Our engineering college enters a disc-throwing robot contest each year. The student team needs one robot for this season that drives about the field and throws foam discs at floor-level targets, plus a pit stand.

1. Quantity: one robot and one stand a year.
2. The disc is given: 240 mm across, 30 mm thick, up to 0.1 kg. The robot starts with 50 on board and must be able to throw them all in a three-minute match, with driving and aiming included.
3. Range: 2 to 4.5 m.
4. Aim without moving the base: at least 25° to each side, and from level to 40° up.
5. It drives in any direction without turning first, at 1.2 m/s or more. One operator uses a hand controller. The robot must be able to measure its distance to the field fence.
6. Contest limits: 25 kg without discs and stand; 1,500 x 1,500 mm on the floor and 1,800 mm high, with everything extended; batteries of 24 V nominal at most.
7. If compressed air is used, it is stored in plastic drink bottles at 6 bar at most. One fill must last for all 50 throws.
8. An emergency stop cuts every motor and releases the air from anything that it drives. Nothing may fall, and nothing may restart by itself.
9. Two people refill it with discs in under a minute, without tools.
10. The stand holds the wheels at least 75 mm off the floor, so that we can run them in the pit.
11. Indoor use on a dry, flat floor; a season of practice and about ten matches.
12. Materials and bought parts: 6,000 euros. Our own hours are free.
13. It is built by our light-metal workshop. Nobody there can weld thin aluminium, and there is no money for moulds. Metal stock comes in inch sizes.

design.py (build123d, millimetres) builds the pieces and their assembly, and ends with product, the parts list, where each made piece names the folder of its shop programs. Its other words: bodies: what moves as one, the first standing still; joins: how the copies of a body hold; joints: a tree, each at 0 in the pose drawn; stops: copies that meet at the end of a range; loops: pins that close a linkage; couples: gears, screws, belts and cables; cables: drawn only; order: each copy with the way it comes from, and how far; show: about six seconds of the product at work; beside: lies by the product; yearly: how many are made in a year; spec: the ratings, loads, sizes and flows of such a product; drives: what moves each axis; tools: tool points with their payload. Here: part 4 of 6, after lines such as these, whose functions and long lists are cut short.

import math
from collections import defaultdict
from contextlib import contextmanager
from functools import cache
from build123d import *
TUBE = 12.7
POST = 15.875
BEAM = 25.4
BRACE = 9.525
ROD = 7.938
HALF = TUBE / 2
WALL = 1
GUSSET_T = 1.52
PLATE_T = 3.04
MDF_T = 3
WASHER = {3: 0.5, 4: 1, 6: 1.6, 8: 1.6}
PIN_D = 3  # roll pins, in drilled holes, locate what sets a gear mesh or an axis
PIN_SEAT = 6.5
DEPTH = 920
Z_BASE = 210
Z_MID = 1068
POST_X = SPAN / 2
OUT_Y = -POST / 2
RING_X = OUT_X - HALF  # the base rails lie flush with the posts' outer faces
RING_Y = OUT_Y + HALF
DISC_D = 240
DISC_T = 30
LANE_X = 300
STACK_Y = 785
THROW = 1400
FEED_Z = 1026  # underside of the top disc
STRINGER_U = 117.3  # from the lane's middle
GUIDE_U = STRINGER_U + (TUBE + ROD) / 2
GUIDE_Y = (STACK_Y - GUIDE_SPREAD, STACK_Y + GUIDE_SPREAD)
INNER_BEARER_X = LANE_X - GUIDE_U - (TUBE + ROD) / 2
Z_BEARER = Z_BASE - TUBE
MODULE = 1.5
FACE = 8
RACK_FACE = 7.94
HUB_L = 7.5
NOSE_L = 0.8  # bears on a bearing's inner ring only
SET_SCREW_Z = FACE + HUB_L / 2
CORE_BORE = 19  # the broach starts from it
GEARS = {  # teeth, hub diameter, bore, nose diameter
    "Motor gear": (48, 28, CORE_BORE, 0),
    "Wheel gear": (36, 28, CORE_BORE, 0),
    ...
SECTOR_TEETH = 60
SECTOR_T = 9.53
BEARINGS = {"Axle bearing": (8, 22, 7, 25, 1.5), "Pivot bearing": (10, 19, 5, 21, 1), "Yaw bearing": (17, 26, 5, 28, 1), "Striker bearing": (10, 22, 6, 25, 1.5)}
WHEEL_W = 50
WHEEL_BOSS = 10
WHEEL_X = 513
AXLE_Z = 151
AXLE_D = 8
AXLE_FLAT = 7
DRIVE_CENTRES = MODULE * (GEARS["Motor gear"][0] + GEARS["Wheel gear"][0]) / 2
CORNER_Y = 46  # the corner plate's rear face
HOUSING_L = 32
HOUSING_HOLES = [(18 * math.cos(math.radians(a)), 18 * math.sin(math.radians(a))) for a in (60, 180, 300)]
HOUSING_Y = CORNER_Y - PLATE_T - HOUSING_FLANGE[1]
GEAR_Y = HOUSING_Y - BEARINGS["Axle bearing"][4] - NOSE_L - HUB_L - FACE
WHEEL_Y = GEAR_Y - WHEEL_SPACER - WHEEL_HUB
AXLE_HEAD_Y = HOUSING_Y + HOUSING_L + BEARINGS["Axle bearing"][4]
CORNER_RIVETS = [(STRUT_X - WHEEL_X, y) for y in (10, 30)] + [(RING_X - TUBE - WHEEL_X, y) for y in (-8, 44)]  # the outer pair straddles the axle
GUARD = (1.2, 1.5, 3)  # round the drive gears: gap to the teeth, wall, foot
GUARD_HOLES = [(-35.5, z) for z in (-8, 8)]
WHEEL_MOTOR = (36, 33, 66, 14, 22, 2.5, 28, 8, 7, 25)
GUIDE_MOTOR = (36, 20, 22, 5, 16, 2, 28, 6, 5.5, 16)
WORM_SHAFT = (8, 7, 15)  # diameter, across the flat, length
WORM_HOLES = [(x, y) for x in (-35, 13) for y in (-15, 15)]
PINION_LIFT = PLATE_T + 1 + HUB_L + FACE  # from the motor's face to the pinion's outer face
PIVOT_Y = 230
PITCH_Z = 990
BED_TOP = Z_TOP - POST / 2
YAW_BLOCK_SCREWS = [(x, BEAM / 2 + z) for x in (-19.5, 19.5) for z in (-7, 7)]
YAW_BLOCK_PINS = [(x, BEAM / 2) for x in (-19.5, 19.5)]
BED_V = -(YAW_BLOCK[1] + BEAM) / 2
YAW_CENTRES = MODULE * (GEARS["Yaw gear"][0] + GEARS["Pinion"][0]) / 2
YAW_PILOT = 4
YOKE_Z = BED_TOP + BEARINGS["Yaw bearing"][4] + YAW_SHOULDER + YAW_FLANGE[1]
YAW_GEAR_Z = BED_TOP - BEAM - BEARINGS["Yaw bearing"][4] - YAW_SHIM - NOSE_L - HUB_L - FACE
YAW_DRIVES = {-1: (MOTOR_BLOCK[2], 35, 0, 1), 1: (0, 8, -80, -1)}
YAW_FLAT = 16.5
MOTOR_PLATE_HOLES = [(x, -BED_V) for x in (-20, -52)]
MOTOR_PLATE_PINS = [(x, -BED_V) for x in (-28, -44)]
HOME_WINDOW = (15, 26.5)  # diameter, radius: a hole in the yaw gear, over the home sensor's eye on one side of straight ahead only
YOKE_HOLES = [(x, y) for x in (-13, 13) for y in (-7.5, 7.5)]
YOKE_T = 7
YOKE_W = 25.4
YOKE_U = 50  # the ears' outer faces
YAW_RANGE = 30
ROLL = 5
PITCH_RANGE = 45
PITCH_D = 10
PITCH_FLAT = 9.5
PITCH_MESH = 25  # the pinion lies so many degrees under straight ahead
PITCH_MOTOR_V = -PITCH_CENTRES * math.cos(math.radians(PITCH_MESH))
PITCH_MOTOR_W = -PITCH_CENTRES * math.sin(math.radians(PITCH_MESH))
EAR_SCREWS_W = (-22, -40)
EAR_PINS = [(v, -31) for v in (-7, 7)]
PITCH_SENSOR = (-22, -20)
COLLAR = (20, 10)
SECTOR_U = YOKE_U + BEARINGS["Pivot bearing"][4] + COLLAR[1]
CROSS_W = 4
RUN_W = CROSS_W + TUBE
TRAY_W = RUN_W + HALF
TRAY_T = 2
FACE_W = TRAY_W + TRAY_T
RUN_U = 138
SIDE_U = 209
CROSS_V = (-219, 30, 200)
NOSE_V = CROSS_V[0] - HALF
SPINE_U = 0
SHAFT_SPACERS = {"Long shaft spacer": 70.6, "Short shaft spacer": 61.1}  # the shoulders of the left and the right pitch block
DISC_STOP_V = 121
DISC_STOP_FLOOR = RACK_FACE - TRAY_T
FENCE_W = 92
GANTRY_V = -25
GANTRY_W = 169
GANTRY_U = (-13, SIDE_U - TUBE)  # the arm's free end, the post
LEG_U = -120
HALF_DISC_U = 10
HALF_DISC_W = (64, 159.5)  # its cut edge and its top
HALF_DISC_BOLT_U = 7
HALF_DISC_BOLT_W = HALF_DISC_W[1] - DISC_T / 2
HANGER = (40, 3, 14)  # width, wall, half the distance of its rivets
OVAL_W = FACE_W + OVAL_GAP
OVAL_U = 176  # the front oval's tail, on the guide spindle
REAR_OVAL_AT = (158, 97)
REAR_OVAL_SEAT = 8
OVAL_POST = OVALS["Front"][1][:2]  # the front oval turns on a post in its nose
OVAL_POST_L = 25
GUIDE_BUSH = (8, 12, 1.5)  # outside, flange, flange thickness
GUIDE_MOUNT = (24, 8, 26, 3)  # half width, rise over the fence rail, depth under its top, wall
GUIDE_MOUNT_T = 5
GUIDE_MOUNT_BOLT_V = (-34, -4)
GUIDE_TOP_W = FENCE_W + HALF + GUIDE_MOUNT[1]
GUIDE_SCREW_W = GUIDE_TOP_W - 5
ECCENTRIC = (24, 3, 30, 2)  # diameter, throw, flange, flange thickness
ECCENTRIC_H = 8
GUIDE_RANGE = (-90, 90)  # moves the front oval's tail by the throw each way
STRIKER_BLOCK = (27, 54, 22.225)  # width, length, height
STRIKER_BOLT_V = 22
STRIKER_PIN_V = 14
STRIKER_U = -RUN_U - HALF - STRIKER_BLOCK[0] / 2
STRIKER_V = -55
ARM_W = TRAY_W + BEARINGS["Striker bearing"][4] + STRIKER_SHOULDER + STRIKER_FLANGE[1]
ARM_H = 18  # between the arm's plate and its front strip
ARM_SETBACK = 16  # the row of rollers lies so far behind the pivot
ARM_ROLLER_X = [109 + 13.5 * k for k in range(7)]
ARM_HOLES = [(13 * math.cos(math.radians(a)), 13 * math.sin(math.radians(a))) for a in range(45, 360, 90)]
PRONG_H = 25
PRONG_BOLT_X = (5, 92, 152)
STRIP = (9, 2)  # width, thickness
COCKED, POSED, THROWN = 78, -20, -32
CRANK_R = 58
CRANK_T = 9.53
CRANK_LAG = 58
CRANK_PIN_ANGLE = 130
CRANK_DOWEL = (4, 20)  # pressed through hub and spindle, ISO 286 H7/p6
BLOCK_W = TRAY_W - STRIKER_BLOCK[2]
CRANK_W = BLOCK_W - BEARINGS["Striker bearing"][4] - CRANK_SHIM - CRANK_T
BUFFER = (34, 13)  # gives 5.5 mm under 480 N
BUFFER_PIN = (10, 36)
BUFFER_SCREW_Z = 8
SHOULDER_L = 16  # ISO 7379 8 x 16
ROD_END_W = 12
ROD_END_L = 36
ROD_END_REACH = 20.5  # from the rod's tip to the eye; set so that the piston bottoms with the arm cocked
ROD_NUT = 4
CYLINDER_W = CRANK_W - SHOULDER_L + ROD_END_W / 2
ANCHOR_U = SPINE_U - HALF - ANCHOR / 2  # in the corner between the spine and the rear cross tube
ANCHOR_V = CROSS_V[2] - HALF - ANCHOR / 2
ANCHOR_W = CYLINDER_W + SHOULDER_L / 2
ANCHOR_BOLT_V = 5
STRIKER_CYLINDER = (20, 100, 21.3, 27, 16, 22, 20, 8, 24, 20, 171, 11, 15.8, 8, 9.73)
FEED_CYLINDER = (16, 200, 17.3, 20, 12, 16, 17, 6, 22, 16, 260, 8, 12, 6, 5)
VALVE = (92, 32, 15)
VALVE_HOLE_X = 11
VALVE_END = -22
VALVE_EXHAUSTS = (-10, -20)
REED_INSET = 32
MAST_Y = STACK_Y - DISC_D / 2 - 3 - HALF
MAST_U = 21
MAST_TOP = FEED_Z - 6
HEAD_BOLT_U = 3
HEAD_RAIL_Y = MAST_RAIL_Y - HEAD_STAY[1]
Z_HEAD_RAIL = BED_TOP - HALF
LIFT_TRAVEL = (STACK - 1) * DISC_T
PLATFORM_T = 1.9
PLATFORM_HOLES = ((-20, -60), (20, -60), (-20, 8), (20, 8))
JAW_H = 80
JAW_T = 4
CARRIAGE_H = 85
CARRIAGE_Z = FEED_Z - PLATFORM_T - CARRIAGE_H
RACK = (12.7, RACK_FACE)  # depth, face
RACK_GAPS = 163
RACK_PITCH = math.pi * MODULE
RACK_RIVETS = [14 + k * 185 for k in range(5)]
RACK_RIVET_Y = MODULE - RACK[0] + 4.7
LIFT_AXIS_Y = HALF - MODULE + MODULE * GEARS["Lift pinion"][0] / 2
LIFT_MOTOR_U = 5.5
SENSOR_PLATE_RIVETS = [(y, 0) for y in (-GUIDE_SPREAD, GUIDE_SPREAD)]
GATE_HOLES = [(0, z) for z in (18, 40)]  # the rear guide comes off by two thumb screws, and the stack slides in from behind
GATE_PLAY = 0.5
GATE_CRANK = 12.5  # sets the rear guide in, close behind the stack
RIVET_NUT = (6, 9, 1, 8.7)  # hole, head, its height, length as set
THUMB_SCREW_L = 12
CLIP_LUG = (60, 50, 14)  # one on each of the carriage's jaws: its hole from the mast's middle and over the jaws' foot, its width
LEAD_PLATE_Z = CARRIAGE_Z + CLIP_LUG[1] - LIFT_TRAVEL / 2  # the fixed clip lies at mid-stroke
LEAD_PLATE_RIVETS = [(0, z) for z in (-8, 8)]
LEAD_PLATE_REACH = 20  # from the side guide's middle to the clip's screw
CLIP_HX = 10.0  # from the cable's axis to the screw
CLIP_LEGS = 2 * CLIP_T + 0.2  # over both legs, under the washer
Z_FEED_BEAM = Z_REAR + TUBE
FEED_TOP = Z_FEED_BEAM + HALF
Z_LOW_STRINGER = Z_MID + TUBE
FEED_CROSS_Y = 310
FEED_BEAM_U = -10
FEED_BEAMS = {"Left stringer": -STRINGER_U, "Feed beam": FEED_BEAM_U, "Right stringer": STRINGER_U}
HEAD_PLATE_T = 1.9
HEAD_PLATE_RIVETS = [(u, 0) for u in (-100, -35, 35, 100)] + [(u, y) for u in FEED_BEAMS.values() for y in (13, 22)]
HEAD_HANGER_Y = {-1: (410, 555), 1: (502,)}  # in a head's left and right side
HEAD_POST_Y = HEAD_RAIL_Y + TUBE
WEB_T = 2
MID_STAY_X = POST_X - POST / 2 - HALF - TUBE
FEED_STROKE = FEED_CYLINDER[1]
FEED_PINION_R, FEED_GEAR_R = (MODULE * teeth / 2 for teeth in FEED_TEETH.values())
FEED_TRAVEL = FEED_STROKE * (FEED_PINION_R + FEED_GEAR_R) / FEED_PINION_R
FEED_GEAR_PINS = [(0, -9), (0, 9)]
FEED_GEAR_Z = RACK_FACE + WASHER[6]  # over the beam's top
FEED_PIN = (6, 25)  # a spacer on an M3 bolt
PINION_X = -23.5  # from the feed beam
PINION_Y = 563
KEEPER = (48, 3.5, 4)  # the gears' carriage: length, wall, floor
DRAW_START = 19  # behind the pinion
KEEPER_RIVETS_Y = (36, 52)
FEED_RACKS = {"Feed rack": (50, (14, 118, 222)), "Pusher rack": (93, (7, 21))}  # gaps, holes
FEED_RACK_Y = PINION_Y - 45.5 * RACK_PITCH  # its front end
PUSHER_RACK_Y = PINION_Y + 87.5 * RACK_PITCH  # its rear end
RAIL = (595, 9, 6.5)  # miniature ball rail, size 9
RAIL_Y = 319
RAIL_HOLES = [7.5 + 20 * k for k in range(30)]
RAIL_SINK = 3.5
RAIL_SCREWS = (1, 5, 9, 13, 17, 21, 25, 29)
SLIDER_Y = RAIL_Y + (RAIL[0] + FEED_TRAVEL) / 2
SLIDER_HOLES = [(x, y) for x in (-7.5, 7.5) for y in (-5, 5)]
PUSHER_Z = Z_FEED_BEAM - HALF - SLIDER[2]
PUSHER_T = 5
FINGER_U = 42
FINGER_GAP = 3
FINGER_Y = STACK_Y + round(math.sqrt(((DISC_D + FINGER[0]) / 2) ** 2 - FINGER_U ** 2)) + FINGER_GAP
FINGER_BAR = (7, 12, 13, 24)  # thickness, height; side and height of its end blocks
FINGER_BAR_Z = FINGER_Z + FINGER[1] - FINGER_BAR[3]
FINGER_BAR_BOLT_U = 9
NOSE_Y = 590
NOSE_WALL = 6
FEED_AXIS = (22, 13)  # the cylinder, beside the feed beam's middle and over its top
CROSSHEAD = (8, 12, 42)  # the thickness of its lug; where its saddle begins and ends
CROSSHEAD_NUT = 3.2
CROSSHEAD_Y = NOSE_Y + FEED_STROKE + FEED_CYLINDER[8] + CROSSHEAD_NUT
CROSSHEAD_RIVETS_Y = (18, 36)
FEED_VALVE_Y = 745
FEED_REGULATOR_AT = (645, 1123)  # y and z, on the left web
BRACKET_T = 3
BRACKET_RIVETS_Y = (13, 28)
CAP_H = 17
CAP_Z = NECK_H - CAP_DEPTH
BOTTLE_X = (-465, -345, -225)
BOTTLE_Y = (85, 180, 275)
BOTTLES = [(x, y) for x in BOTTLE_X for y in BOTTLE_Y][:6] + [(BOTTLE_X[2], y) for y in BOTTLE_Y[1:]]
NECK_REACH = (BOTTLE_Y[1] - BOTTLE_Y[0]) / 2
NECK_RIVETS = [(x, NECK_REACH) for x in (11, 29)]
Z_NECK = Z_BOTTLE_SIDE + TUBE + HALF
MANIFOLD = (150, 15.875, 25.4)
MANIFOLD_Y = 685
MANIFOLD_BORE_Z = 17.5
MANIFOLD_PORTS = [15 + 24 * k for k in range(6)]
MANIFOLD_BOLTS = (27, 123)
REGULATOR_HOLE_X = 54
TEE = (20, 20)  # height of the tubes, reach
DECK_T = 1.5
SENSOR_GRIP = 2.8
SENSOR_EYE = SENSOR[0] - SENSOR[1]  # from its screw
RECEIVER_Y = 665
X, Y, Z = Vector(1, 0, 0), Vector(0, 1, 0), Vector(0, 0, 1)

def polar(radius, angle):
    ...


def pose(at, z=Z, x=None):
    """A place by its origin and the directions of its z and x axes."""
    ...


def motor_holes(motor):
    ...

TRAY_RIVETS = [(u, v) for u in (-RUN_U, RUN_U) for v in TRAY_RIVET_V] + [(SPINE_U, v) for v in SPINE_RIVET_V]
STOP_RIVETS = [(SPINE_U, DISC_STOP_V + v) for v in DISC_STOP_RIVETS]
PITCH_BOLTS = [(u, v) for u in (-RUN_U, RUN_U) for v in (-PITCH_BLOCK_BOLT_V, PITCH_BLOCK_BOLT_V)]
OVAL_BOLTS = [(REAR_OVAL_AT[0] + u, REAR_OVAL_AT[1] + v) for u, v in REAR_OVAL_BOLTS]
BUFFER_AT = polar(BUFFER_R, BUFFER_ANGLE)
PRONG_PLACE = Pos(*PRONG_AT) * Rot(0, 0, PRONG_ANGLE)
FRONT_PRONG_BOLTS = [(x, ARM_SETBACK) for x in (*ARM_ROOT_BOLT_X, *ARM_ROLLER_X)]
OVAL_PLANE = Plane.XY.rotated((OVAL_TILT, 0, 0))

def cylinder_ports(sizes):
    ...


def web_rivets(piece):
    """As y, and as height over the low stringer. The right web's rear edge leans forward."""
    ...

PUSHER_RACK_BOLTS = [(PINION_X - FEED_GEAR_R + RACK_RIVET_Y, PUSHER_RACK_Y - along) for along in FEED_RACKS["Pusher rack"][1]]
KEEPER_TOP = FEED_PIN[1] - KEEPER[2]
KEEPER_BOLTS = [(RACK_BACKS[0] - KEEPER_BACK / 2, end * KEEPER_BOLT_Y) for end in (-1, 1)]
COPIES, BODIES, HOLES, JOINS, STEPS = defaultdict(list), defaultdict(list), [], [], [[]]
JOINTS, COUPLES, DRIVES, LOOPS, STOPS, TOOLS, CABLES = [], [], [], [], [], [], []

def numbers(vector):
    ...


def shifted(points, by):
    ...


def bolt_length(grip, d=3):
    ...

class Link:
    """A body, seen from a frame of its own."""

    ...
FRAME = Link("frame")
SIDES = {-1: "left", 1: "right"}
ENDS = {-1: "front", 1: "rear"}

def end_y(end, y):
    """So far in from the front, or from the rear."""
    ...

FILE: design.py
def build_drive_corner(side, end):
    name, out, outboard = f"{ENDS[end]} {SIDES[side]} wheel", end * Y, side * X
    wheel, rotor = Link(name), Link(name + " motor")

    def at(y, x=0, z=0):
        return Vector(side * (WHEEL_X + x), end_y(end, y), AXLE_Z + z)

    flat = Vector(0, 0, -1).rotate(Axis.Y, 180 / GEARS["Wheel gear"][0])  # a gap faces the motor gear's tooth
    with FRAME.group(name + " drive", -Z, 72):
        FRAME.lay("Corner plate", at(CORNER_Y), outboard, Z, out, PLATE_T)
        FRAME.put("Axle housing", pose(at(HOUSING_Y), -out, outboard), out, 40)
        FRAME.screws([at(HOUSING_Y, x, z) for x, z in HOUSING_HOLES], out, 6)
        FRAME.bearing(name, "Axle bearing", at(HOUSING_Y), out)
        FRAME.bearing(name, "Axle bearing", at(HOUSING_Y + HOUSING_L), -out)
        wheel.put("Axle", pose(at(AXLE_HEAD_Y), out, flat), -out, 130)
        face = at(CORNER_Y, -DRIVE_CENTRES)
        motor = [FRAME.add("Wheel motor", pose(face, out)), rotor.add("Wheel motor shaft", pose(face, out, -Z))]
        FRAME.step(motor, -out, 40)
        FRAME.screws([at(CORNER_Y - PLATE_T, x - DRIVE_CENTRES, z) for x, z in motor_holes(WHEEL_MOTOR)], out, 8)
        FRAME.put("Gear guard", pose(at(CORNER_Y - PLATE_T), out, outboard), out, 40)
        FRAME.screws([at(CORNER_Y - PLATE_T - GUARD[2], x, z) for x, z in GUARD_HOLES], out, 6)
        driver = rotor.cored_gear("Motor gear", pose(at(GEAR_Y, -DRIVE_CENTRES), -out, -Z), out, 90, WHEEL_MOTOR[8] - WHEEL_MOTOR[7] / 2)
    FRAME.rivets([at(CORNER_Y - PLATE_T, x, z) for x, z in CORNER_RIVETS], out, PLATE_T + WALL)
    driven = wheel.cored_gear("Wheel gear", pose(at(GEAR_Y), -out, flat), out, 90, AXLE_FLAT - AXLE_D / 2)  # its outboard teeth stay bare: hands off while the motor rail is live
    wheel.put("Wheel spacer", pose(at(GEAR_Y), out), out, 80)
    hand = "Right" if side == end else "Left"
    # Each roller spins on its own screw; here the nine are one piece that turns with the wheel
    wheel.step([wheel.add(f"{hand} mecanum {part}", pose(at(WHEEL_Y), out, flat)) for part in ("wheel", "rollers")], out, 80)
    wheel.set_screw(at(WHEEL_Y - (WHEEL_W + WHEEL_BOSS) / 2), flat, AXLE_FLAT - AXLE_D / 2, 4, 6)
    wheel.joint(name, "hinge", "frame", at(WHEEL_Y), Y)
    rotor.joint(rotor.body, "hinge", "frame", face, Y)
    COUPLES.append({"follows": rotor.body, "drive": name, "ratio": -GEARS["Wheel gear"][0] / GEARS["Motor gear"][0], "between": [driver, driven]})
    DRIVES.append({"joint": name, "by": motor, "rated": 0.95, "peak": 2.6, "speed": 2400})


def build_worm_drive(mount, rotor, motor, plate, plate_place, pinion, angle):
    """Plate, gear motor and pinion, in the motor's frame; the shaft's flat stands at that angle."""
    turning, flat = mount.also(rotor), Vector(polar(1, angle))
    held = mount.put(plate, plate_place)
    parts = [mount.add(motor), turning.add(motor + " shaft", Rot(0, 0, angle))]
    mount.step(parts + [mount.add(motor + " encoder")], -Z, 40)
    mount.screws([(x, y, PLATE_T) for x, y in WORM_HOLES], Z, 8, 4, "Button screw")
    place, seat = pose((0, 0, PINION_LIFT), -Z, flat), WORM_SHAFT[1] - WORM_SHAFT[0] / 2
    if GEARS[pinion][2] == CORE_BORE:
        gear = turning.cored_gear(pinion, place, Z, 30, seat)
    else:
        gear = turning.put(pinion, place, Z, 30)
        turning.set_screw((0, 0, PINION_LIFT - SET_SCREW_Z), flat, seat, 4, 6)
    turning.joint(rotor, "hinge", mount.body, (0, 0, 0), Z)
    return parts, gear, held


def mast_frame(side):
    return FRAME.at(Pos(side * LANE_X, MAST_Y, 0))


LIFT_MOTOR_PLACE = pose((LIFT_MOTOR_U, LIFT_AXIS_Y, CARRIAGE_Z + JAW_H / 2), -X, -Y)


STACK_SENSORS = {"lift home": CARRIAGE_Z - LIFT_TRAVEL + CARRIAGE_H - SENSOR_EYE, "disc count": FEED_Z + DISC_T - SENSOR_EYE}  # the upper eye lies level with the top of the disc that is to be fed
SENSOR_X = LANE_X - GUIDE_U - ROD / 2  # the backs of the inner side guides


def build_magazine(side):
    hand, mast = SIDES[side], mast_frame(side)
    lift, foot, stack_y = mast.also(f"{hand} lift"), Z_BASE - HALF, STACK_Y - MAST_Y
    rack_u, rack_z = HALF - MAST_U + RACK[1], CARRIAGE_Z + JAW_H / 2 - (RACK_GAPS - 4.5) * RACK_PITCH
    mast.lay("Ladder", (0, -HALF - MDF_T, Z_BASE), X, Z, Y, MDF_T)
    with mast.group(f"{hand} rack mast", Y, 60):
        mast.tube("Rack mast", (-MAST_U, 0, foot), Z)
        rack = mast.put("Rack", pose((rack_u, HALF - MODULE, rack_z), -X, Z), X, 30)
        mast.rivets([(rack_u, HALF - MODULE + RACK_RIVET_Y, rack_z + z) for z in RACK_RIVETS], X, RACK[1] + WALL)
    mast.tube("Plain mast", (MAST_U, 0, foot), Z, Y)
    mast.bolts_between([(u, -HALF - MDF_T, Z_BASE) for u in (-MAST_U, MAST_U)], -Y, MDF_T)
    lift.put("Carriage", Pos(0, 0, CARRIAGE_Z), Z, 130)
    drive = lift.at(LIFT_MOTOR_PLACE)
    with lift.group(f"{hand} lift drive", Y, 190):
        motor, pinion, _ = build_worm_drive(drive, f"{hand} lift motor", "Lift motor", "Motor plate", Location(), "Lift pinion", 270)
    drive.bolts([(x, y, 0) for x, y in MOTOR_PLATE_HOLES], -Z, PLATE_T + JAW_T, 4)
    lane = FRAME.at(Pos(side * LANE_X, 0, 0))
    for flank in SIDES:
        for y in GUIDE_Y:
            lane.tube("Side guide", (flank * GUIDE_U, y, Z_BEARER - HALF), Z, side * X, flank * X, 30)
        lane.laps([(flank * GUIDE_U - side * (TUBE + ROD / 2), y, Z_BEARER) for y in GUIDE_Y], -side * X)
    platform = lift.put("Platform", Pos(0, stack_y, CARRIAGE_Z + CARRIAGE_H))
    top = CARRIAGE_Z + CARRIAGE_H + PLATFORM_T
    lift.bolts([(x, stack_y + y, top) for x, y in PLATFORM_HOLES], Z, PLATFORM_T + JAW_T, head="Button screw")
    mast.put("Mast head", Pos(0, 0, MAST_TOP), Z, 140)
    mast.screws_in_tube([(HEAD_BOLT_U, HEAD_RAIL_Y - MAST_Y + HALF, Z_HEAD_RAIL)], -Y, 20, 4)
    mast.drive_in("Nut M4", [(HEAD_BOLT_U, -HALF, Z_HEAD_RAIL)], Y, 12)
    for flank, name in SIDES.items():
        u, post = flank * STRINGER_U, flank * (STRINGER_U + TUBE)
        lane.tube("Head post", (post, HEAD_POST_Y, Z_HEAD_RAIL - HALF), Z, Y)
        lane.laps([(post, HEAD_POST_Y + HALF, Z_HEAD_RAIL)], Y)
        lane.tube(f"{name.title()} low stringer", (u, HEAD_HANGER_Y[flank][0] - HALF, Z_LOW_STRINGER), Y, -flank * X)
        lane.laps([(u, DEPTH - RING_Y, Z_MID - HALF)], -Z)
        lane.laps([(u - flank * HALF, y, Z_LOW_STRINGER) for y in (HEAD_POST_Y, *GUIDE_Y)], -flank * X)
    lane.tube("Guide tie", (side * (STRINGER_U - HALF), STACK_Y + TUBE, Z_MID), side * X, -Z, travel=25)
    FRAME.laps([(side * x, STACK_Y + TUBE, Z_LOW_STRINGER + HALF) for x in (LANE_X + STRINGER_U, MID_STAY_X)], Z)
    for name, z in STACK_SENSORS.items():
        with FRAME.group(f"{hand} {name} sensor", -side * X, 25):
            FRAME.lay("Sensor plate", (side * SENSOR_X, STACK_Y, z), Y, Z, -side * X, PLATE_T)
            FRAME.put("Photo sensor", pose((side * SENSOR_X, STACK_Y, z), side * X, Z), side * X, 20)
            FRAME.screws([(side * (SENSOR_X + SENSOR_GRIP), STACK_Y, z)], side * X, 6)
        FRAME.rivets([(side * (SENSOR_X - PLATE_T), STACK_Y + y, z + up) for y, up in SENSOR_PLATE_RIVETS], -side * X, PLATE_T + WALL)
    lift.joint(lift.body, "slide", "frame", (0, 0, top), Z, (-LIFT_TRAVEL, 0))
    COUPLES.append({"follows": f"{hand} lift motor", "drive": lift.body, "ratio": -360 / (RACK_PITCH * GEARS["Lift pinion"][0]), "between": [pinion, rack]})
    DRIVES.append({"joint": lift.body, "by": motor, "rated": 79, "peak": 150, "speed": 100, "brake": True})  # the worm locks itself; there is no other brake
    TOOLS.append({"on": platform, "at": numbers(mast.point((0, stack_y, top))), "payload_kg": 2.5})


def clip_seats(side):
    """Where the lift lead's clips lie: behind the carriage's inboard lug, and on the lead plate. The screw is on the origin, the lead toward +x."""
    lug_u, lug_z, _ = CLIP_LUG
    return (mast_frame(side).at(pose((-side * lug_u, JAW_T / 2, CARRIAGE_Z + lug_z), Y, -side * X), f"{SIDES[side]} lift"),
            FRAME.at(pose((side * SENSOR_X, GUIDE_Y[0] - LEAD_PLATE_REACH, LEAD_PLATE_Z), side * X, -Y)))


def fit_lead_clips(side):
    guide = Vector(side * SENSOR_X, GUIDE_Y[0], LEAD_PLATE_Z)
    FRAME.lay("Lead plate", guide, -Y, Z, -side * X, GUSSET_T)
    FRAME.rivets([guide + Vector(-side * GUSSET_T, y, z) for y, z in LEAD_PLATE_RIVETS], -side * X, GUSSET_T + WALL)
    for seat, thick, length in zip(clip_seats(side), (JAW_T, GUSSET_T), (16, 12)):
        seat.put("Lead clip", pose((CLIP_HX, 0, 0), Z, -X), Z, 20)
        seat.put("Large washer", Pos(0, 0, CLIP_LEGS), Z, 20)
        seat.screws([(0, 0, CLIP_LEGS + WASHER[4])], Z, length, 4)
        seat.drive_in("Nut M4", [(0, 0, -thick)], -Z, 12)


def load_magazine(side):
    """With the lift down and the rear guide off, a stack slides in from behind."""
    hand, lane = SIDES[side], FRAME.at(Pos(side * LANE_X, 0, 0))
    thrown, back = lane.also(f"{hand} disc"), DEPTH - OUT_Y + RIVET_NUT[2]
    STEPS[-1].append({"put": [thrown.add("Blue disc" if side < 0 else "Red disc", Pos(0, STACK_Y, FEED_Z))], "path": [[0, 0, 3], [0, -300, 0]]})
    lane.drive_in("Rivet nut", [(0, DEPTH - OUT_Y, z) for z in (Z_BASE, Z_MID)], Y, 15, (WALL, RIVET_NUT[0]))
    with lane.group(f"{hand} gate", Y, 60):
        lane.tube("Rear guide", (0, back - GATE_CRANK - BRACE / 2, Z_BASE + HALF + GATE_PLAY), Z)
        for z, way in ((Z_BASE, Z), (Z_MID, -Z)):
            lane.put("Gate plate", pose((0, back, z), Y, way.cross(Y)), Y, 30)
            lane.rivets([Vector(x, back - GATE_CRANK + GUSSET_T, z) + way * along for x, along in GATE_HOLES], Y, GUSSET_T + WALL)
    lane.drive_in("Thumb screw", [(0, back + GUSSET_T, z) for z in (Z_BASE, Z_MID)], Y, THUMB_SCREW_L + 2)
    thrown.joint(thrown.body, "turn-slide", f"{hand} pitch", (DISC_T / 2 - DISC_D / 2, STACK_Y, FEED_Z), -Y, {"slide": [0, THROW], "turn": [-ROLL, 0]}, loose=True, after={f"{hand} striker": COCKED - POSED})


def yaw_frame(side):
    return Link(f"{SIDES[side]} yaw", Pos(side * LANE_X, PIVOT_Y, 0))


def pitch_frame(side):
    return Link(f"{SIDES[side]} pitch", Pos(side * LANE_X, PIVOT_Y, PITCH_Z) * Rot(0, ROLL, 0))


def yaw_motor_place(side):
    drop, _, bearing, up = YAW_DRIVES[side]
    return pose((*polar(YAW_CENTRES, bearing), BED_TOP - BEAM - drop - PLATE_T * (up > 0)), up * Z, -X)


YAW_SENSOR = ((-SENSOR_EYE, -HOME_WINDOW[1], BED_TOP - BEAM), -Z, X)  # under the bed beam, it looks down on the yaw gear
PITCH_MOTOR_PLACE = pose((YOKE_U, PITCH_MOTOR_V, PITCH_MOTOR_W), X, Y)


def build_aiming(side):
    yaw, pitch = yaw_frame(side), pitch_frame(side)
    bed, ears = yaw.also("frame"), pitch.also(yaw.body)
    pins = [(x, BED_V + BEAM / 2, BED_TOP - BEAM + z) for x, z in YAW_BLOCK_PINS]
    with bed.group(yaw.body + " block", Y, 60):
        bed.roll_pins(shifted(pins, Y * (PIN_SEAT - 8)), -Y, 8, bed.put("Yaw block", Pos(0, 0, BED_TOP - BEAM)))
    bed.openings(pins, Y, PIN_D)
    bed.screws_in_tube([(x, BED_V + BEAM / 2, BED_TOP - BEAM + z) for x, z in YAW_BLOCK_SCREWS], -Y, 10, 4, BEAM)
    bed.sensor(*YAW_SENSOR, BEAM)
    bed.bearing(yaw.body, "Yaw bearing", (0, 0, BED_TOP), Z)
    bed.bearing(yaw.body, "Yaw bearing", (0, 0, BED_TOP - BEAM), -Z)
    spindle = yaw.put("Yaw spindle", pose((0, 0, YOKE_Z), -Z, Y), Z, 70)
    drive, (drop, pin, bearing, up) = bed.at(yaw_motor_place(side)), YAW_DRIVES[side]
    yaw.put("Yaw shim", Pos(0, 0, YAW_GEAR_Z + FACE + HUB_L + NOSE_L), -Z, 30)
    gear = yaw.add("Yaw gear", pose((0, 0, YAW_GEAR_Z), Z, Y))
    if up > 0:  # the gear goes on before a plate that lies under it, and after one that lies over it
        yaw.step([gear], -Z, 40)
    flat = 260 + up * bearing * (1 + GEARS["Yaw gear"][0] / GEARS["Pinion"][0]) % (360 / GEARS["Pinion"][0])  # a tooth stands in a gap of the yaw gear
    with bed.group(yaw.body + " drive", -Z if up > 0 else -Y, 60):
        motor, pinion, held = build_worm_drive(drive, yaw.body + " motor", "Aiming motor", "Motor plate", Location(), "Pinion", flat)
    under_plate = PLATE_T * (up < 0)
    under_beam = under_plate + up * (PLATE_T + drop)
    spacer = [drive.put("Motor block", Pos(0, 0, PLATE_T), Y, 40)] if drop else []
    drive.roll_pins([(x, y, under_plate) for x, y in MOTOR_PLATE_PINS], -up * Z, pin, held, *spacer)
    drive.openings([(x, y, under_beam) for x, y in MOTOR_PLATE_PINS], -up * Z, PIN_D)
    drive.screws_in_tube([(x, y, under_beam) for x, y in MOTOR_PLATE_HOLES], up * Z, bolt_length(PLATE_T + drop + WALL, 4), 4, BEAM)
    drive.drive_in("Nut M4", [(x, y, under_plate) for x, y in MOTOR_PLATE_HOLES], -up * Z, 12)
    if up < 0:
        yaw.step([gear], -Z, 40)
    yaw.set_screw((0, 0, YAW_GEAR_Z + SET_SCREW_Z), Y, YAW_FLAT - BEARINGS["Yaw bearing"][0] / 2, 4, 6)
    yaw.joint(yaw.body, "hinge", "frame", (0, 0, YOKE_Z), Z, (-YAW_RANGE, YAW_RANGE))
    COUPLES.append({"follows": yaw.body + " motor", "drive": yaw.body, "ratio": -up * GEARS["Yaw gear"][0] / GEARS["Pinion"][0], "between": [pinion, gear]})
    DRIVES.append({"joint": yaw.body, "by": motor, "rated": 5, "peak": 12, "speed": 60, "brake": True})  # the worm

    yoke = yaw.put("Yoke", pose((0, YOKE_W / 2, PITCH_Z), -Y, X))
    yaw.screws([(x, y, YOKE_Z + YOKE_T) for x, y in YOKE_HOLES], Z, 12)
    for z, way in ((YOKE_Z + YAW_PILOT, Z), (YAW_GEAR_Z, -Z)):
        JOINS.append([yaw.put("Grommet", pose((0, 0, z), way), way, 15), spindle, "press"])  # drawn as squeezed in
    for ear in SIDES:
        ears.bearing(pitch.body, "Pivot bearing", (ear * YOKE_U, 0, 0), ear * X)
    drive, plate = ears.at(PITCH_MOTOR_PLACE), ears.at(pose((YOKE_U, 0, 0), X, Y))
    with ears.group(pitch.body + " drive", -Y, 60):
        motor, pinion, held = build_worm_drive(drive, pitch.body + " motor", "Aiming motor", "Pitch plate", Pos(-PITCH_MOTOR_V, -PITCH_MOTOR_W, 0), "Pinion", PITCH_MESH + 70)
        plate.put("Photo sensor", pose((*PITCH_SENSOR, PLATE_T), Z, -Y), Z, 30)
        plate.screws([(*PITCH_SENSOR, PLATE_T + SENSOR_GRIP)], Z, 6)
    plate.roll_pins([(v, w, PLATE_T) for v, w in EAR_PINS], Z, 10, held, yoke)
    plate.screws([(0, w, PLATE_T) for w in EAR_SCREWS_W], Z, 10, 4, "Button screw")
    pitch.put("Pitch shaft", pose((0, 0, 0), X, Y), X, 220)
    for ear in SIDES:
        seat = ear * (YOKE_U + BEARINGS["Pivot bearing"][4])
        pitch.put("Collar", pose((seat, 0, 0), ear * X, Z), ear * X, 110)
        pitch.set_screw((seat + ear * (COLLAR[1] + 1) / 2, 0, 0), Z, PITCH_D / 2, 4, 5)
    sector = pitch.put("Sector", pose((SECTOR_U, 0, 0), X, Vector(0, PITCH_MOTOR_V, PITCH_MOTOR_W)), X, 100)
    pitch.set_screw((SECTOR_U + SECTOR_T / 2, 0, 0), Y, PITCH_FLAT - PITCH_D / 2, 5, 8)
    for ear, piece in zip(SIDES, SHAFT_SPACERS):
        pitch.put(piece, pose((ear * (RUN_U - HALF), 0, 0), -ear * X), ear * X, 100)
        pitch.put("Pitch block", pose((ear * RUN_U - HALF, 0, 0), X, Y), ear * X, 30)
        pitch.set_screw((ear * RUN_U, 0, 0), -Z, PITCH_FLAT - PITCH_D / 2, 5, 5)
    pitch.joint(pitch.body, "hinge", yaw.body, (0, 0, 0), -X, (0, PITCH_RANGE))
    COUPLES.append({"follows": pitch.body + " motor", "drive": pitch.body, "ratio": SECTOR_TEETH / GEARS["Pinion"][0], "between": [pinion, sector]})
    DRIVES.append({"joint": pitch.body, "by": motor, "rated": 5.5, "peak": 13, "speed": 50, "brake": True})  # the worm


def fit_cylinder(barrel, rod, name, sizes, out):
    """Barrel and rod, with an elbow in each port and a reed switch at each end."""
    parts = [barrel.add(name), rod.add(name + " rod", Pos(0, 0, out))]
    barrel.step(parts, Z, 60)
    ports = cylinder_ports(sizes)
    barrel.step([barrel.add(name + " elbow", pose((0, sizes[3] / 2, z), Y, way)) for z, way in zip(ports, (-Z, Z))], Y, 20)
    for z, way in zip(ports, (-1, 1)):
        JOINS.append([barrel.put(name + " switch", Pos(0, 0, z + way * REED_INSET) * Rot(0, 0, 180), -Y, 40), parts[0], "snap"])
    return parts


CRANK_PIN = Vector(STRIKER_U, STRIKER_V, CYLINDER_W) + Vector(polar(CRANK_R, POSED - CRANK_LAG))
ANCHOR_PIN = Vector(ANCHOR_U, ANCHOR_V, CYLINDER_W)
STRIKER_CYLINDER_PLACE = pose(ANCHOR_PIN, (CRANK_PIN - ANCHOR_PIN).normalized(), Z) * Pos(0, 0, STRIKER_CYLINDER[10])
STRIKER_OUT = (CRANK_PIN - ANCHOR_PIN).length - sum(STRIKER_CYLINDER[8:11]) - ROD_END_REACH
STRIKER_VALVE_PLACE = pose((58, CROSS_V[2] - HALF, CROSS_W), -Y, X)


def fit_valve(valve):
    """With a throttle in each exhaust."""
    with valve.group(f"valve {len(COPIES['Valve']) + 1}", Z, 30):
        valve.put("Valve", Location())
        valve.drive_in("Throttle", [(VALVE_END, y, VALVE[2] / 2) for y in VALVE_EXHAUSTS], -X, 10)
    valve.bolts_on_tube([(x, 0, VALVE[2]) for x in (-VALVE_HOLE_X, VALVE_HOLE_X)], Z, VALVE[2])


def banded(link, which):
    """A guide oval, with its rubber band."""
    place = Pos(0, 0, OVAL_W)
    with link.group(f"{which.lower()} oval for {link.body}", Z, 100):
        link.wind(f"{which} oval band", place * OVAL_PLANE.location, "glue", link.put(f"{which} oval", place))


def build_arm(striker):
    """The forked plate, with rollers on its front prong and a ribbed pad on the rear one, each under a strip."""
    plate = striker.at(Pos(0, 0, ARM_W + PLATE_T))
    prong, rollers = plate.at(PRONG_PLACE), [(x, ARM_SETBACK, 0) for x in ARM_ROLLER_X]
    with plate.group(striker.body + " arm", Z, 60):
        plate.put("Striker arm", Pos(0, 0, -PLATE_T))
        plate.screws([(*FRONT_PRONG_BOLTS[0], -PLATE_T)], -Z, 50)  # its end stands up, as a handle to swing the vented arm by
        plate.put("Arm root", Location())
        plate.drive_in("Arm sleeve", rollers, Z, 25)
        plate.drive_in("Arm roller", rollers, Z, 25)
        plate.put("Front strip" if "left" in striker.body else "Black front strip", Pos(0, ARM_SETBACK, ARM_H))
        plate.drive_in("Nut M3", [(*FRONT_PRONG_BOLTS[0], ARM_H + STRIP[1])], Z, 35)
        plate.screws([(x, y, ARM_H + STRIP[1]) for x, y in FRONT_PRONG_BOLTS[1:]], Z, 25, head="Button screw")
        prong.put("Arm post", Pos(PRONG_BOLT_X[0], 0, 0))
        prong.put("Arm pad", Location())
        prong.put("Arm strip", Pos(0, 0, PRONG_H))
        prong.screws([(x, 0, PRONG_H + STRIP[1]) for x in PRONG_BOLT_X], Z, 30, head="Button screw")
    plate.screws([(x, y, 0) for x, y in ARM_HOLES], Z, 8)


def hang_half_disc(pitch):
    tip, post = GANTRY_U
    hanger, (_, wall, rivet) = pitch.at(Pos(HALF_DISC_U, GANTRY_V, 0)), HANGER
    bolts = [(u, -DISC_T / 2, HALF_DISC_BOLT_W) for u in (-HALF_DISC_BOLT_U, HALF_DISC_BOLT_U)]
    pitch.tube("Gantry post", (post, GANTRY_V, GANTRY_W + HALF), -Z)
    pitch.laps([(SIDE_U + HALF, GANTRY_V, FENCE_W)], X)
    pitch.tube("Gantry arm", (tip, GANTRY_V, GANTRY_W), X)
    pitch.gusset("Knee plate", (post, GANTRY_V + HALF, GANTRY_W), -X, -Z, Y)
    hanger.put("Disc hanger", Pos(0, 0, GANTRY_W), -Z, 30)
    hanger.rivets([(u, -HALF - wall, GANTRY_W) for u in (-rivet, rivet)], -Y, wall + WALL)
    # A whole disc is bought, and cut and pierced by hand
    hanger.put("Half disc", pose((0, -DISC_T / 2, HALF_DISC_W[1] - DISC_D / 2), Y, -X), -Y)
    hanger.drive_in("Spacer 30", shifted(bolts, Y * DISC_T), -Y, 40)
    hanger.lay("Disc clamp", (0, -DISC_T / 2, HALF_DISC_BOLT_W), X, Z, -Y, DECK_T)
    hanger.bolts(shifted(bolts, -Y * DECK_T), -Y, DECK_T + DISC_T + wall)

def build_launcher(side):
    hand, pitch = SIDES[side], pitch_frame(side)
    pivot = pitch.at(Pos(STRIKER_U, STRIKER_V, 0))
    striker = pivot.at(Rot(0, 0, POSED), f"{hand} striker")
    crank = striker.at(Rot(0, 0, -CRANK_LAG))
    barrel, piston = pitch.at(STRIKER_CYLINDER_PLACE, f"{hand} barrel"), pitch.at(STRIKER_CYLINDER_PLACE, f"{hand} piston")
    guide = pitch.at(Pos(OVAL_U, CROSS_V[1], 0), f"{hand} guide")
    oval, seat, post = guide.also(f"{hand} oval"), guide.also(pitch.body), guide.at(Pos(*OVAL_POST, CROSS_W + HALF), pitch.body)
    fence, rear_tube, fence_v = ("Fence", "Rear", CROSS_V) if side < 0 else ("Short fence", "Short", CROSS_V[:2])
    bearer_v = CROSS_V[1] + OVAL_POST[1]
    with pitch.group(f"{hand} launcher", Z, 120):
        pitch.tube("Right runner", (RUN_U, NOSE_V, RUN_W), Y)
        for name, v in zip(("Front", "Middle", rear_tube), CROSS_V):
            pitch.tube(f"{name} cross tube", (-RUN_U - HALF, v, CROSS_W), X, -Z)
        pitch.tube("Oval bearer", (RUN_U - HALF, bearer_v, CROSS_W), X, -Z)
        sill = pitch.tube("Fence sill", (SIDE_U, NOSE_V, RUN_W), Y)
        pitch.laps([(SIDE_U, v, TRAY_W) for v in (*CROSS_V[:2], bearer_v)], Z)
        runner = pitch.tube("Left runner", (-RUN_U, NOSE_V, RUN_W), Y)
        JOINS.append([pivot.put("Backing strip", pose((STRIKER_BLOCK[0] / 2 + WALL, 0, RUN_W), X, Y), -Y, 210), runner, "glue"])
        pitch.tube("Spine", (SPINE_U, CROSS_V[1] - HALF, RUN_W), Y)
        pitch.laps([(u, v, CROSS_W - HALF) for u in (-RUN_U, SPINE_U, RUN_U) for v in CROSS_V if u != SPINE_U or v > 0] + [(RUN_U, bearer_v, CROSS_W - HALF)], -Z)
        pins = [(STRIKER_BLOCK[0] / 2, v, RUN_W) for v in (-STRIKER_PIN_V, STRIKER_PIN_V)]
        with pivot.group(f"{hand} striker block", -X, 60):
            pivot.roll_pins(shifted(pins, X * (8 - PIN_SEAT)), X, 8, pivot.put("Striker block", Pos(0, 0, BLOCK_W)))
        pivot.openings(pins, -X, PIN_D)
        pivot.screws_in_tube([(STRIKER_BLOCK[0] / 2, v, RUN_W) for v in (-STRIKER_BOLT_V, STRIKER_BOLT_V)], X, 12, backing=PLATE_T)
        pitch.put("Anchor", Pos(ANCHOR_U, ANCHOR_V, ANCHOR_W), -X)
        pitch.screws_in_tube([(SPINE_U - HALF, ANCHOR_V + v, RUN_W) for v in (-ANCHOR_BOLT_V, ANCHOR_BOLT_V)], X, 8)
        pitch.screws_in_tube([(ANCHOR_U + u, CROSS_V[2] - HALF, CROSS_W) for u in (-ANCHOR_BOLT_V, ANCHOR_BOLT_V)], Y, 8)
        buffer_pin = pivot.put("Buffer pin", Pos(*BUFFER_AT, BLOCK_W - BUFFER[1] - 1), -Z, 30)
        pivot.set_screw((*BUFFER_AT, BLOCK_W + BUFFER_SCREW_Z), -X, BUFFER_PIN[0] / 2, 4, 5)
        buffer = pivot.put("Buffer", Pos(*BUFFER_AT, BLOCK_W - BUFFER[1]), -Z, 20)
        JOINS.append([buffer, buffer_pin, "glue"])
        fit_valve(pitch.at(STRIKER_VALVE_PLACE))
        pitch.tube("Rest leg", (LEG_U, NOSE_V - HALF, CROSS_W + HALF), -Z, -Y)
        pitch.bolts_between([(LEG_U, NOSE_V, CROSS_W)], -Y, 0)
        tray = pitch.put("Tray", Pos(0, 0, TRAY_W))
        pitch.rivets([(u, v, FACE_W) for u, v in TRAY_RIVETS], Z, TRAY_T + WALL)
        pitch.put("Disc stop", Pos(SPINE_U, DISC_STOP_V, FACE_W), Z, 30)
        pitch.rivets([(u, v, FACE_W + DISC_STOP_FLOOR) for u, v in STOP_RIVETS], Z, DISC_STOP_FLOOR + TRAY_T + WALL)
        banded(pitch.at(Pos(*REAR_OVAL_AT)), "Rear")
        pitch.bolts_on_tube([(u, v, OVAL_W + REAR_OVAL_SEAT) for u, v in OVAL_BOLTS], Z, OVAL_W + REAR_OVAL_SEAT - TRAY_W)
        seat.drive_in("Guide bush", [(0, 0, CROSS_W + HALF)], Z, 50, (TUBE, GUIDE_BUSH[0]))
        with guide.group(f"{hand} guide spindle", Z, 70):
            JOINS.append([guide.put("Guide spindle", pose((0, 0, GUIDE_TOP_W), -Z, X)), eccentric := guide.put("Eccentric", Pos(0, 0, OVAL_W), -Z, 50), "glue"])
        post.put("Spacer 25", Location())
        for k in (0, 1):
            post.put("Washer M8", Pos(0, 0, k * WASHER[8]), Z, 30)
        banded(oval, "Front")
        post.screws_in_tube([(0, 0, 0)], -Z, 35, 4)
        post.put("Large washer", Pos(0, 0, OVAL_POST_L), Z, 20)
        post.drive_in("Nut M4", [(0, 0, OVAL_POST_L + WASHER[4])], Z, 12)
        pivot.bearing(striker.body, "Striker bearing", (0, 0, TRAY_W), Z)
        pivot.bearing(striker.body, "Striker bearing", (0, 0, BLOCK_W), -Z)
        spindle = striker.put("Striker spindle", pose((0, 0, ARM_W), -Z, X), Z, 70)
        striker.put("Crank shim", Pos(0, 0, CRANK_W + CRANK_T), -Z, 30)
        lever = crank.put("Crank", Pos(0, 0, CRANK_W), -Z, 30)
        across = Vector(polar(1, CRANK_PIN_ANGLE))
        pin = crank.put("Crank dowel", pose(Z * (CRANK_W + CRANK_T / 2) - across * CRANK_DOWEL[1] / 2, across), across, 26)
        JOINS.extend([[pin, lever, "press"], [pin, spindle, "press"]])
    pitch.screws_in_tube([(u, v, RUN_W - HALF) for u, v in PITCH_BOLTS], Z, 10)
    crank.put("Rod end spacer", Pos(CRANK_R, 0, CYLINDER_W + ROD_END_W / 2 + 0.1), -Z, 20)
    with pitch.group(f"{hand} striker cylinder", -Z, 25):  # it passes under the pitch shaft
        cylinder = fit_cylinder(barrel, piston, "Striker cylinder", STRIKER_CYLINDER, STRIKER_OUT)
        eye = STRIKER_OUT + sum(STRIKER_CYLINDER[8:10]) + ROD_END_REACH
        piston.put("Thin nut M8", Pos(0, 0, eye - ROD_END_L - ROD_NUT), Z, 30)
        piston.put("Rod end", Pos(0, 0, eye), Z, 30)
    crank.drive_in("Shoulder screw", [(CRANK_R, 0, CRANK_W - SHOULDER_L)], -Z, 30)
    pitch.drive_in("Shoulder screw", [(ANCHOR_U, ANCHOR_V, ANCHOR_W - SHOULDER_L)], -Z, 30)
    build_arm(striker)
    posts = [(SIDE_U + math.copysign(TUBE, v), v + TUBE) for v in fence_v]  # the front one stands inside the sill, the others outside it
    for u, v in posts:
        pitch.tube("Fence post" if u > SIDE_U else "Front fence post", (u, v, CROSS_W - HALF), Z)
        pitch.laps([(u, v - TUBE - HALF, CROSS_W)], -Y)
    pitch.laps([(max(u, SIDE_U) + HALF, v, RUN_W) for u, v in posts[:2]], X)
    pitch.tube(f"{fence} rail", (SIDE_U, NOSE_V, FENCE_W), Y, travel=100)
    pitch.laps([(max(u, SIDE_U) + HALF, v, FENCE_W) for u, v in posts], X)
    face, rail_top = GUIDE_TOP_W + GUIDE_MOUNT_T, FENCE_W + HALF
    with seat.group(f"{hand} guide drive", Z, 50):
        seat.put("Guide mount", Pos(0, 0, rail_top))
        motor = [seat.add("Guide motor", pose((0, 0, face), -Z)), guide.add("Guide motor shaft", pose((0, 0, face), -Z, -X))]
        seat.step(motor, Z, 30)
        seat.screws([(x, y, GUIDE_TOP_W) for x, y in motor_holes(GUIDE_MOTOR)], -Z, 10)
    seat.bolts_on_tube([(SIDE_U - OVAL_U, v, rail_top + GUIDE_MOUNT_T) for v in GUIDE_MOUNT_BOLT_V], Z, GUIDE_MOUNT_T)
    guide.set_screw((0, 0, GUIDE_SCREW_W), -X, GUIDE_MOTOR[8] - GUIDE_MOTOR[7] / 2, 3, 4, 2 * GUIDE_MOUNT[0])
    hang_half_disc(pitch)

    striker.joint(striker.body, "hinge", pitch.body, (0, 0, 0), Z, (THROWN - POSED, COCKED - POSED))
    barrel.joint(barrel.body, "hinge", pitch.body, (0, 0, -STRIKER_CYLINDER[10]), X, (-6, 6))
    piston.joint(piston.body, "slide", barrel.body, (0, 0, 0), Z, (-STRIKER_OUT, STRIKER_CYLINDER[1] - STRIKER_OUT))
    guide.joint(guide.body, "hinge", pitch.body, (0, 0, 0), Z, GUIDE_RANGE)
    oval.joint(oval.body, "hinge", pitch.body, (*OVAL_POST, 0), Z, (-1.2, 1.2))
    LOOPS.append({"between": [oval.body, guide.body], "type": "slot", "at": numbers(guide.point((0, ECCENTRIC[1], OVAL_W + ECCENTRIC_H / 2))), "axis": numbers(pitch.way(Z)), "along": numbers(pitch.way(Y))})
    LOOPS.append({"between": [piston.body, striker.body], "at": numbers(pitch.point(CRANK_PIN)), "axis": numbers(pitch.way(Z))})
    STOPS.append({"joint": striker.body, "at": THROWN - POSED, "between": [lever, buffer]})
    STOPS.extend({"joint": guide.body, "at": angle, "between": [eccentric, sill]} for angle in GUIDE_RANGE)
    # In mid-stroke at 4 and 6 bar. The exhaust throttles hold the arm to 2000 degrees a second, at which the last roller sends the disc off at 6.6 m/s.
    DRIVES.append({"joint": striker.body, "by": cylinder, "rated": 7, "peak": 10.5, "speed": 2000})
    DRIVES.append({"joint": guide.body, "by": motor, "rated": 0.6, "peak": 1.8, "speed": 360})
    TOOLS.append({"on": tray, "at": numbers(pitch.point((0, STACK_Y - FEED_TRAVEL + FINGER_GAP - PIVOT_Y, FACE_W))), "payload_kg": 0.1})


FEED_CYLINDER_PLACE = pose((FEED_BEAM_U + FEED_AXIS[0], NOSE_Y, FEED_TOP + FEED_AXIS[1]), Y, -X)
FEED_VALVE_PLACE = pose((STRINGER_U + HALF, FEED_VALVE_Y, Z_FEED_BEAM), X, Y)
FEED_REGULATOR_PLACE = pose((-STRINGER_U - HALF, *FEED_REGULATOR_AT), X, Y)
RECEIVER_PLACE = pose((STRINGER_U + HALF - LANE_X, RECEIVER_Y, Z_FEED_BEAM), X, Y)


def build_transfer(side):
    hand, lane = SIDES[side], FRAME.at(Pos(side * LANE_X, 0, 0))
    beam = lane.at(Pos(FEED_BEAM_U, 0, FEED_TOP))
    pusher, rod, fork = beam.also(f"{hand} transfer"), beam.also(f"{hand} feed rod"), lane.at(Pos(0, FINGER_Y, FINGER_BAR_Z), f"{hand} transfer")
    keeper = rod.at(Pos(PINION_X, PINION_Y, 0))
    gears, fixed_x, (rod_x, rod_z), seat = keeper.also(f"{hand} feed pinion"), PINION_X + FEED_PINION_R, FEED_AXIS, PUSHER_Z - FEED_TOP
    with lane.group(pusher.body, Z, 220):
        lane.tube("Feed cross tube", (-STRINGER_U - HALF, FEED_CROSS_Y, Z_FEED_BEAM), X)
        for piece, u in FEED_BEAMS.items():
            lane.tube(piece, (u, FEED_CROSS_Y + HALF, Z_FEED_BEAM), Y)
        lane.put("Head plate", Pos(0, FEED_CROSS_Y, FEED_TOP))
        lane.rivets([(u, FEED_CROSS_Y + y, FEED_TOP + HEAD_PLATE_T) for u, y in HEAD_PLATE_RIVETS], Z, HEAD_PLATE_T + WALL)
        beam.put("Rail", pose((0, RAIL_Y, -TUBE), -Z, Y), -Z, 30)
        beam.bolts_on_tube([(0, RAIL_Y + RAIL_HOLES[k], RAIL_SINK - RAIL[2] - TUBE) for k in RAIL_SCREWS], -Z, RAIL[2] - RAIL_SINK)
        pusher.put("Slider", pose((0, SLIDER_Y, -TUBE), -Z, Y), Y, 45)  # it is run on from its keeper
        beam.put("Nose bracket", Pos(0, NOSE_Y, 0))
        beam.rivets([(0, NOSE_Y + y, BRACKET_T) for y in BRACKET_RIVETS_Y], Z, BRACKET_T + WALL)
        fixed = beam.put("Feed rack", pose((fixed_x, FEED_RACK_Y, 0), Z, Y), Z, 30)
        beam.rivets([(fixed_x - RACK_RIVET_Y, FEED_RACK_Y + y, RACK_FACE) for y in FEED_RACKS["Feed rack"][1]], Z, RACK_FACE + WALL)
        keeper.put("Gear keeper", Location(), -Z, 40)
        with gears.group(gears.body, Z, 40):
            pinion = gears.put("Feed pinion", Location())
            gears.put("Washer M6", Pos(0, 0, RACK_FACE), Z, 20)
            gear = gears.put("Feed gear", Pos(0, 0, FEED_GEAR_Z), Z, 20)
            gears.roll_pins([(x, y, FEED_GEAR_Z + RACK_FACE - 0.7) for x, y in FEED_GEAR_PINS], Z, 16, pinion, gear)
        keeper.put("Gear pin", Pos(0, 0, -KEEPER[2]), Z, 30)
        with lane.group(f"{hand} feed cylinder", -Y, 265):
            cylinder = fit_cylinder(lane.at(FEED_CYLINDER_PLACE), lane.at(FEED_CYLINDER_PLACE, rod.body), "Feed cylinder", FEED_CYLINDER, FEED_STROKE)
        beam.put("Nose nut", pose((rod_x, NOSE_Y + NOSE_WALL, rod_z), Y, Z), Y, 250)
        rod.drive_in("Thin nut M6", [(rod_x, CROSSHEAD_Y - CROSSHEAD_NUT, rod_z)], Y, 20)
        rod.put("Crosshead", Pos(0, CROSSHEAD_Y, 0), Y, 120)  # set with the rod out, so that the fingers park 3 behind the stack
        rod.drive_in("Thin nut M6", [(rod_x, CROSSHEAD_Y + CROSSHEAD[0], rod_z)], Y, 20)
        keeper.tube("Draw bar", (0, DRAW_START, -BRACE / 2), Y, -Z, travel=30)
        rod.rivets([(PINION_X, start + y, BRACKET_T) for start, rivets in ((PINION_Y, KEEPER_RIVETS_Y), (CROSSHEAD_Y, CROSSHEAD_RIVETS_Y)) for y in rivets], Z, BRACKET_T + WALL)
        pusher.put("Pusher", Pos(0, SLIDER_Y, seat), -Z, 50)
        pusher.screws([(x, SLIDER_Y + y, seat - PUSHER_T) for x, y in SLIDER_HOLES], -Z, 8)
        moving = pusher.put("Pusher rack", pose((PINION_X - FEED_GEAR_R, PUSHER_RACK_Y, FEED_GEAR_Z), Z, -Y), Z, 30)
        pusher.bolts([(x, y, FEED_GEAR_Z + RACK_FACE) for x, y in PUSHER_RACK_BOLTS], Z, RACK_FACE + PUSHER_T)
        keeper.put("Keeper cover", Location(), Z, 30)
        keeper.bolts([(x, y, KEEPER_TOP) for x, y in KEEPER_BOLTS], Z, FEED_PIN[1], head="Button screw")
        for z, way in ((KEEPER_TOP, Z), (-KEEPER[2], -Z)):
            keeper.drive_in("Washer M3", [(0, 0, z)], way, 10)
        keeper.bolts([(0, 0, KEEPER_TOP + WASHER[3])], Z, FEED_PIN[1] + 2 * WASHER[3])
        with fork.group(f"{hand} fingers", -Y, 40):
            bar = fork.put("Finger bar", Location())
            JOINS.extend([fork.put("Finger", pose((u, 0, FINGER_BAR[3]), -Z), -Z, 30), bar, "glue"] for u in (-FINGER_U, FINGER_U))
        fork.bolts([(u, FINGER_BAR[0] / 2 + PUSHER_T, FINGER_BAR[1] / 2) for u in (-FINGER_BAR_BOLT_U, FINGER_BAR_BOLT_U)], Y, FINGER_BAR[0] + PUSHER_T, head="Button screw")
        fit_valve(lane.at(FEED_VALVE_PLACE))
    lane.laps([(u, DEPTH - RING_Y, FEED_TOP) for u in FEED_BEAMS.values()], Z)
    for flank, name in SIDES.items():
        post, face, web = flank * (STRINGER_U + TUBE), flank * STRINGER_U - HALF, f"{name.title()} web"
        for y in HEAD_HANGER_Y[flank]:
            lane.tube("Head hanger", (post, y, Z_LOW_STRINGER - HALF), Z, flank * X, flank * X, 30)
            lane.laps([(post + flank * HALF, y, z) for z in (Z_LOW_STRINGER, Z_FEED_BEAM)], flank * X)
        if flank < 0:
            with lane.group(f"{hand} feed regulator", -X, 90):
                lane.lay(web, (face, 0, Z_LOW_STRINGER), Y, Z, -X, WEB_T)
                unit = lane.at(FEED_REGULATOR_PLACE)
                unit.put("Regulator", Location(), Z, 40)
                unit.bolts([(x, 0, 2) for x in (-REGULATOR_HOLE_X, REGULATOR_HOLE_X)], Z, 2 + WEB_T)
        else:
            lane.lay(web, (face, 0, Z_LOW_STRINGER), Y, Z, -X, WEB_T)
        lane.rivets([(face - WEB_T, y, Z_LOW_STRINGER + z) for y, z in web_rivets(web)], -X, WEB_T + WALL)
    rod.joint(rod.body, "slide", "frame", (rod_x, NOSE_Y, rod_z), -Y, (0, FEED_STROKE))
    gears.joint(gears.body, "hinge", rod.body, (0, 0, 0), Z)
    pusher.joint(pusher.body, "slide", "frame", (0, SLIDER_Y, -TUBE), -Y, (0, FEED_TRAVEL))
    COUPLES.append({"follows": gears.body, "drive": rod.body, "ratio": math.degrees(1 / FEED_PINION_R), "between": [pinion, fixed]})
    COUPLES.append({"follows": pusher.body, "drive": gears.body, "ratio": math.radians(FEED_PINION_R + FEED_GEAR_R), "between": [moving, gear], "planet": True})
    # At 2 and 6 bar; the fingers go 2.8 times as far and as fast. The cylinder's 12 mm cushion stops them at 4.7 m/s2, so a disc with friction 0.6 stays on them.
    DRIVES.append({"joint": rod.body, "by": cylinder, "rated": 35, "peak": 104, "speed": 200})


MANIFOLD_FRAME = FRAME.at(pose((RING_X - HALF - MANIFOLD[1] / 2, MANIFOLD_Y, Z_BASE - HALF), Z, Y))


def build_air_store():
    left = POST / 2 - POST_X
    for rail_y in (BOTTLE_Y[2] + NECK_REACH, BOTTLE_Y[0] + NECK_REACH):
        with FRAME.group(f"bottles at {rail_y:.0f}", -Y, 480):
            FRAME.tube("Bottle rail", (left, rail_y, Z_NECK - HALF), X)
            for x, y in BOTTLES:
                if abs(abs(y - rail_y) - NECK_REACH) < 1:
                    neck = FRAME.at(Pos(x, y, Z_NECK) * Rot(0, 0, 180 * (y > rail_y)))
                    neck.put("Neck plate", Location())
                    neck.rivets([(a, b, MDF_T) for a, b in NECK_RIVETS], Z, MDF_T + WALL)
                    bottle = neck.put("Bottle", Location(), -Z, 60)
                    neck.put("Neck washer", Pos(0, 0, MDF_T), Z, 30)
                    neck.put("Red cap" if x == BOTTLE_X[2] or y == BOTTLE_Y[2] else "White cap", Pos(0, 0, CAP_Z), Z, 30)
                    tee = neck.put("Cap tee", Pos(0, 0, CAP_Z + CAP_H), Z, 20)
                    if (x, y) == BOTTLES[0]:
                        JOINS.append([neck.put("Blanking plug", pose((0, -TEE[1], CAP_Z + CAP_H + TEE[0]), -Y), -Y, 20), tee, "press"])  # the collet's teeth grip it
                    for z in (-150, -105)[:1 + (x < BOTTLE_X[2])]:
                        neck.wind("Burst band", Pos(0, 0, z), "glue", bottle)
        post_x = -INNER_BEARER_X - TUBE
        FRAME.tube("Bottle post", (post_x, rail_y + TUBE, Z_BEARER - HALF), Z, Z, travel=330)
        FRAME.laps([(post_x - HALF, rail_y + TUBE, Z_BEARER)], -X)
        FRAME.laps([(post_x, rail_y + TUBE + HALF, Z_NECK - HALF)], Y)
        FRAME.laps([(left + HALF, rail_y, Z_NECK)], Z)


def build_manifold():
    bar, (length, width, height) = MANIFOLD_FRAME, MANIFOLD
    with bar.group("manifold", Z, 80):
        bar.put("Manifold", Location())
        for x, piece in zip(MANIFOLD_PORTS, ("Gauge", *["Push-in fitting"] * 4, "Fill coupling")):  # the fill hose plugs on from above, through the open rear
            bar.put(piece, Pos(x, 0, height), Z, 20)
        bar.put("Relief valve", pose((0, 0, MANIFOLD_BORE_Z), -X), -X, 20)
        bar.put("Dump valve", pose((length, 0, MANIFOLD_BORE_Z), X), X, 20)
    bar.bolts_on_tube([(x, width / 2, HALF) for x in MANIFOLD_BOLTS], Y, width)
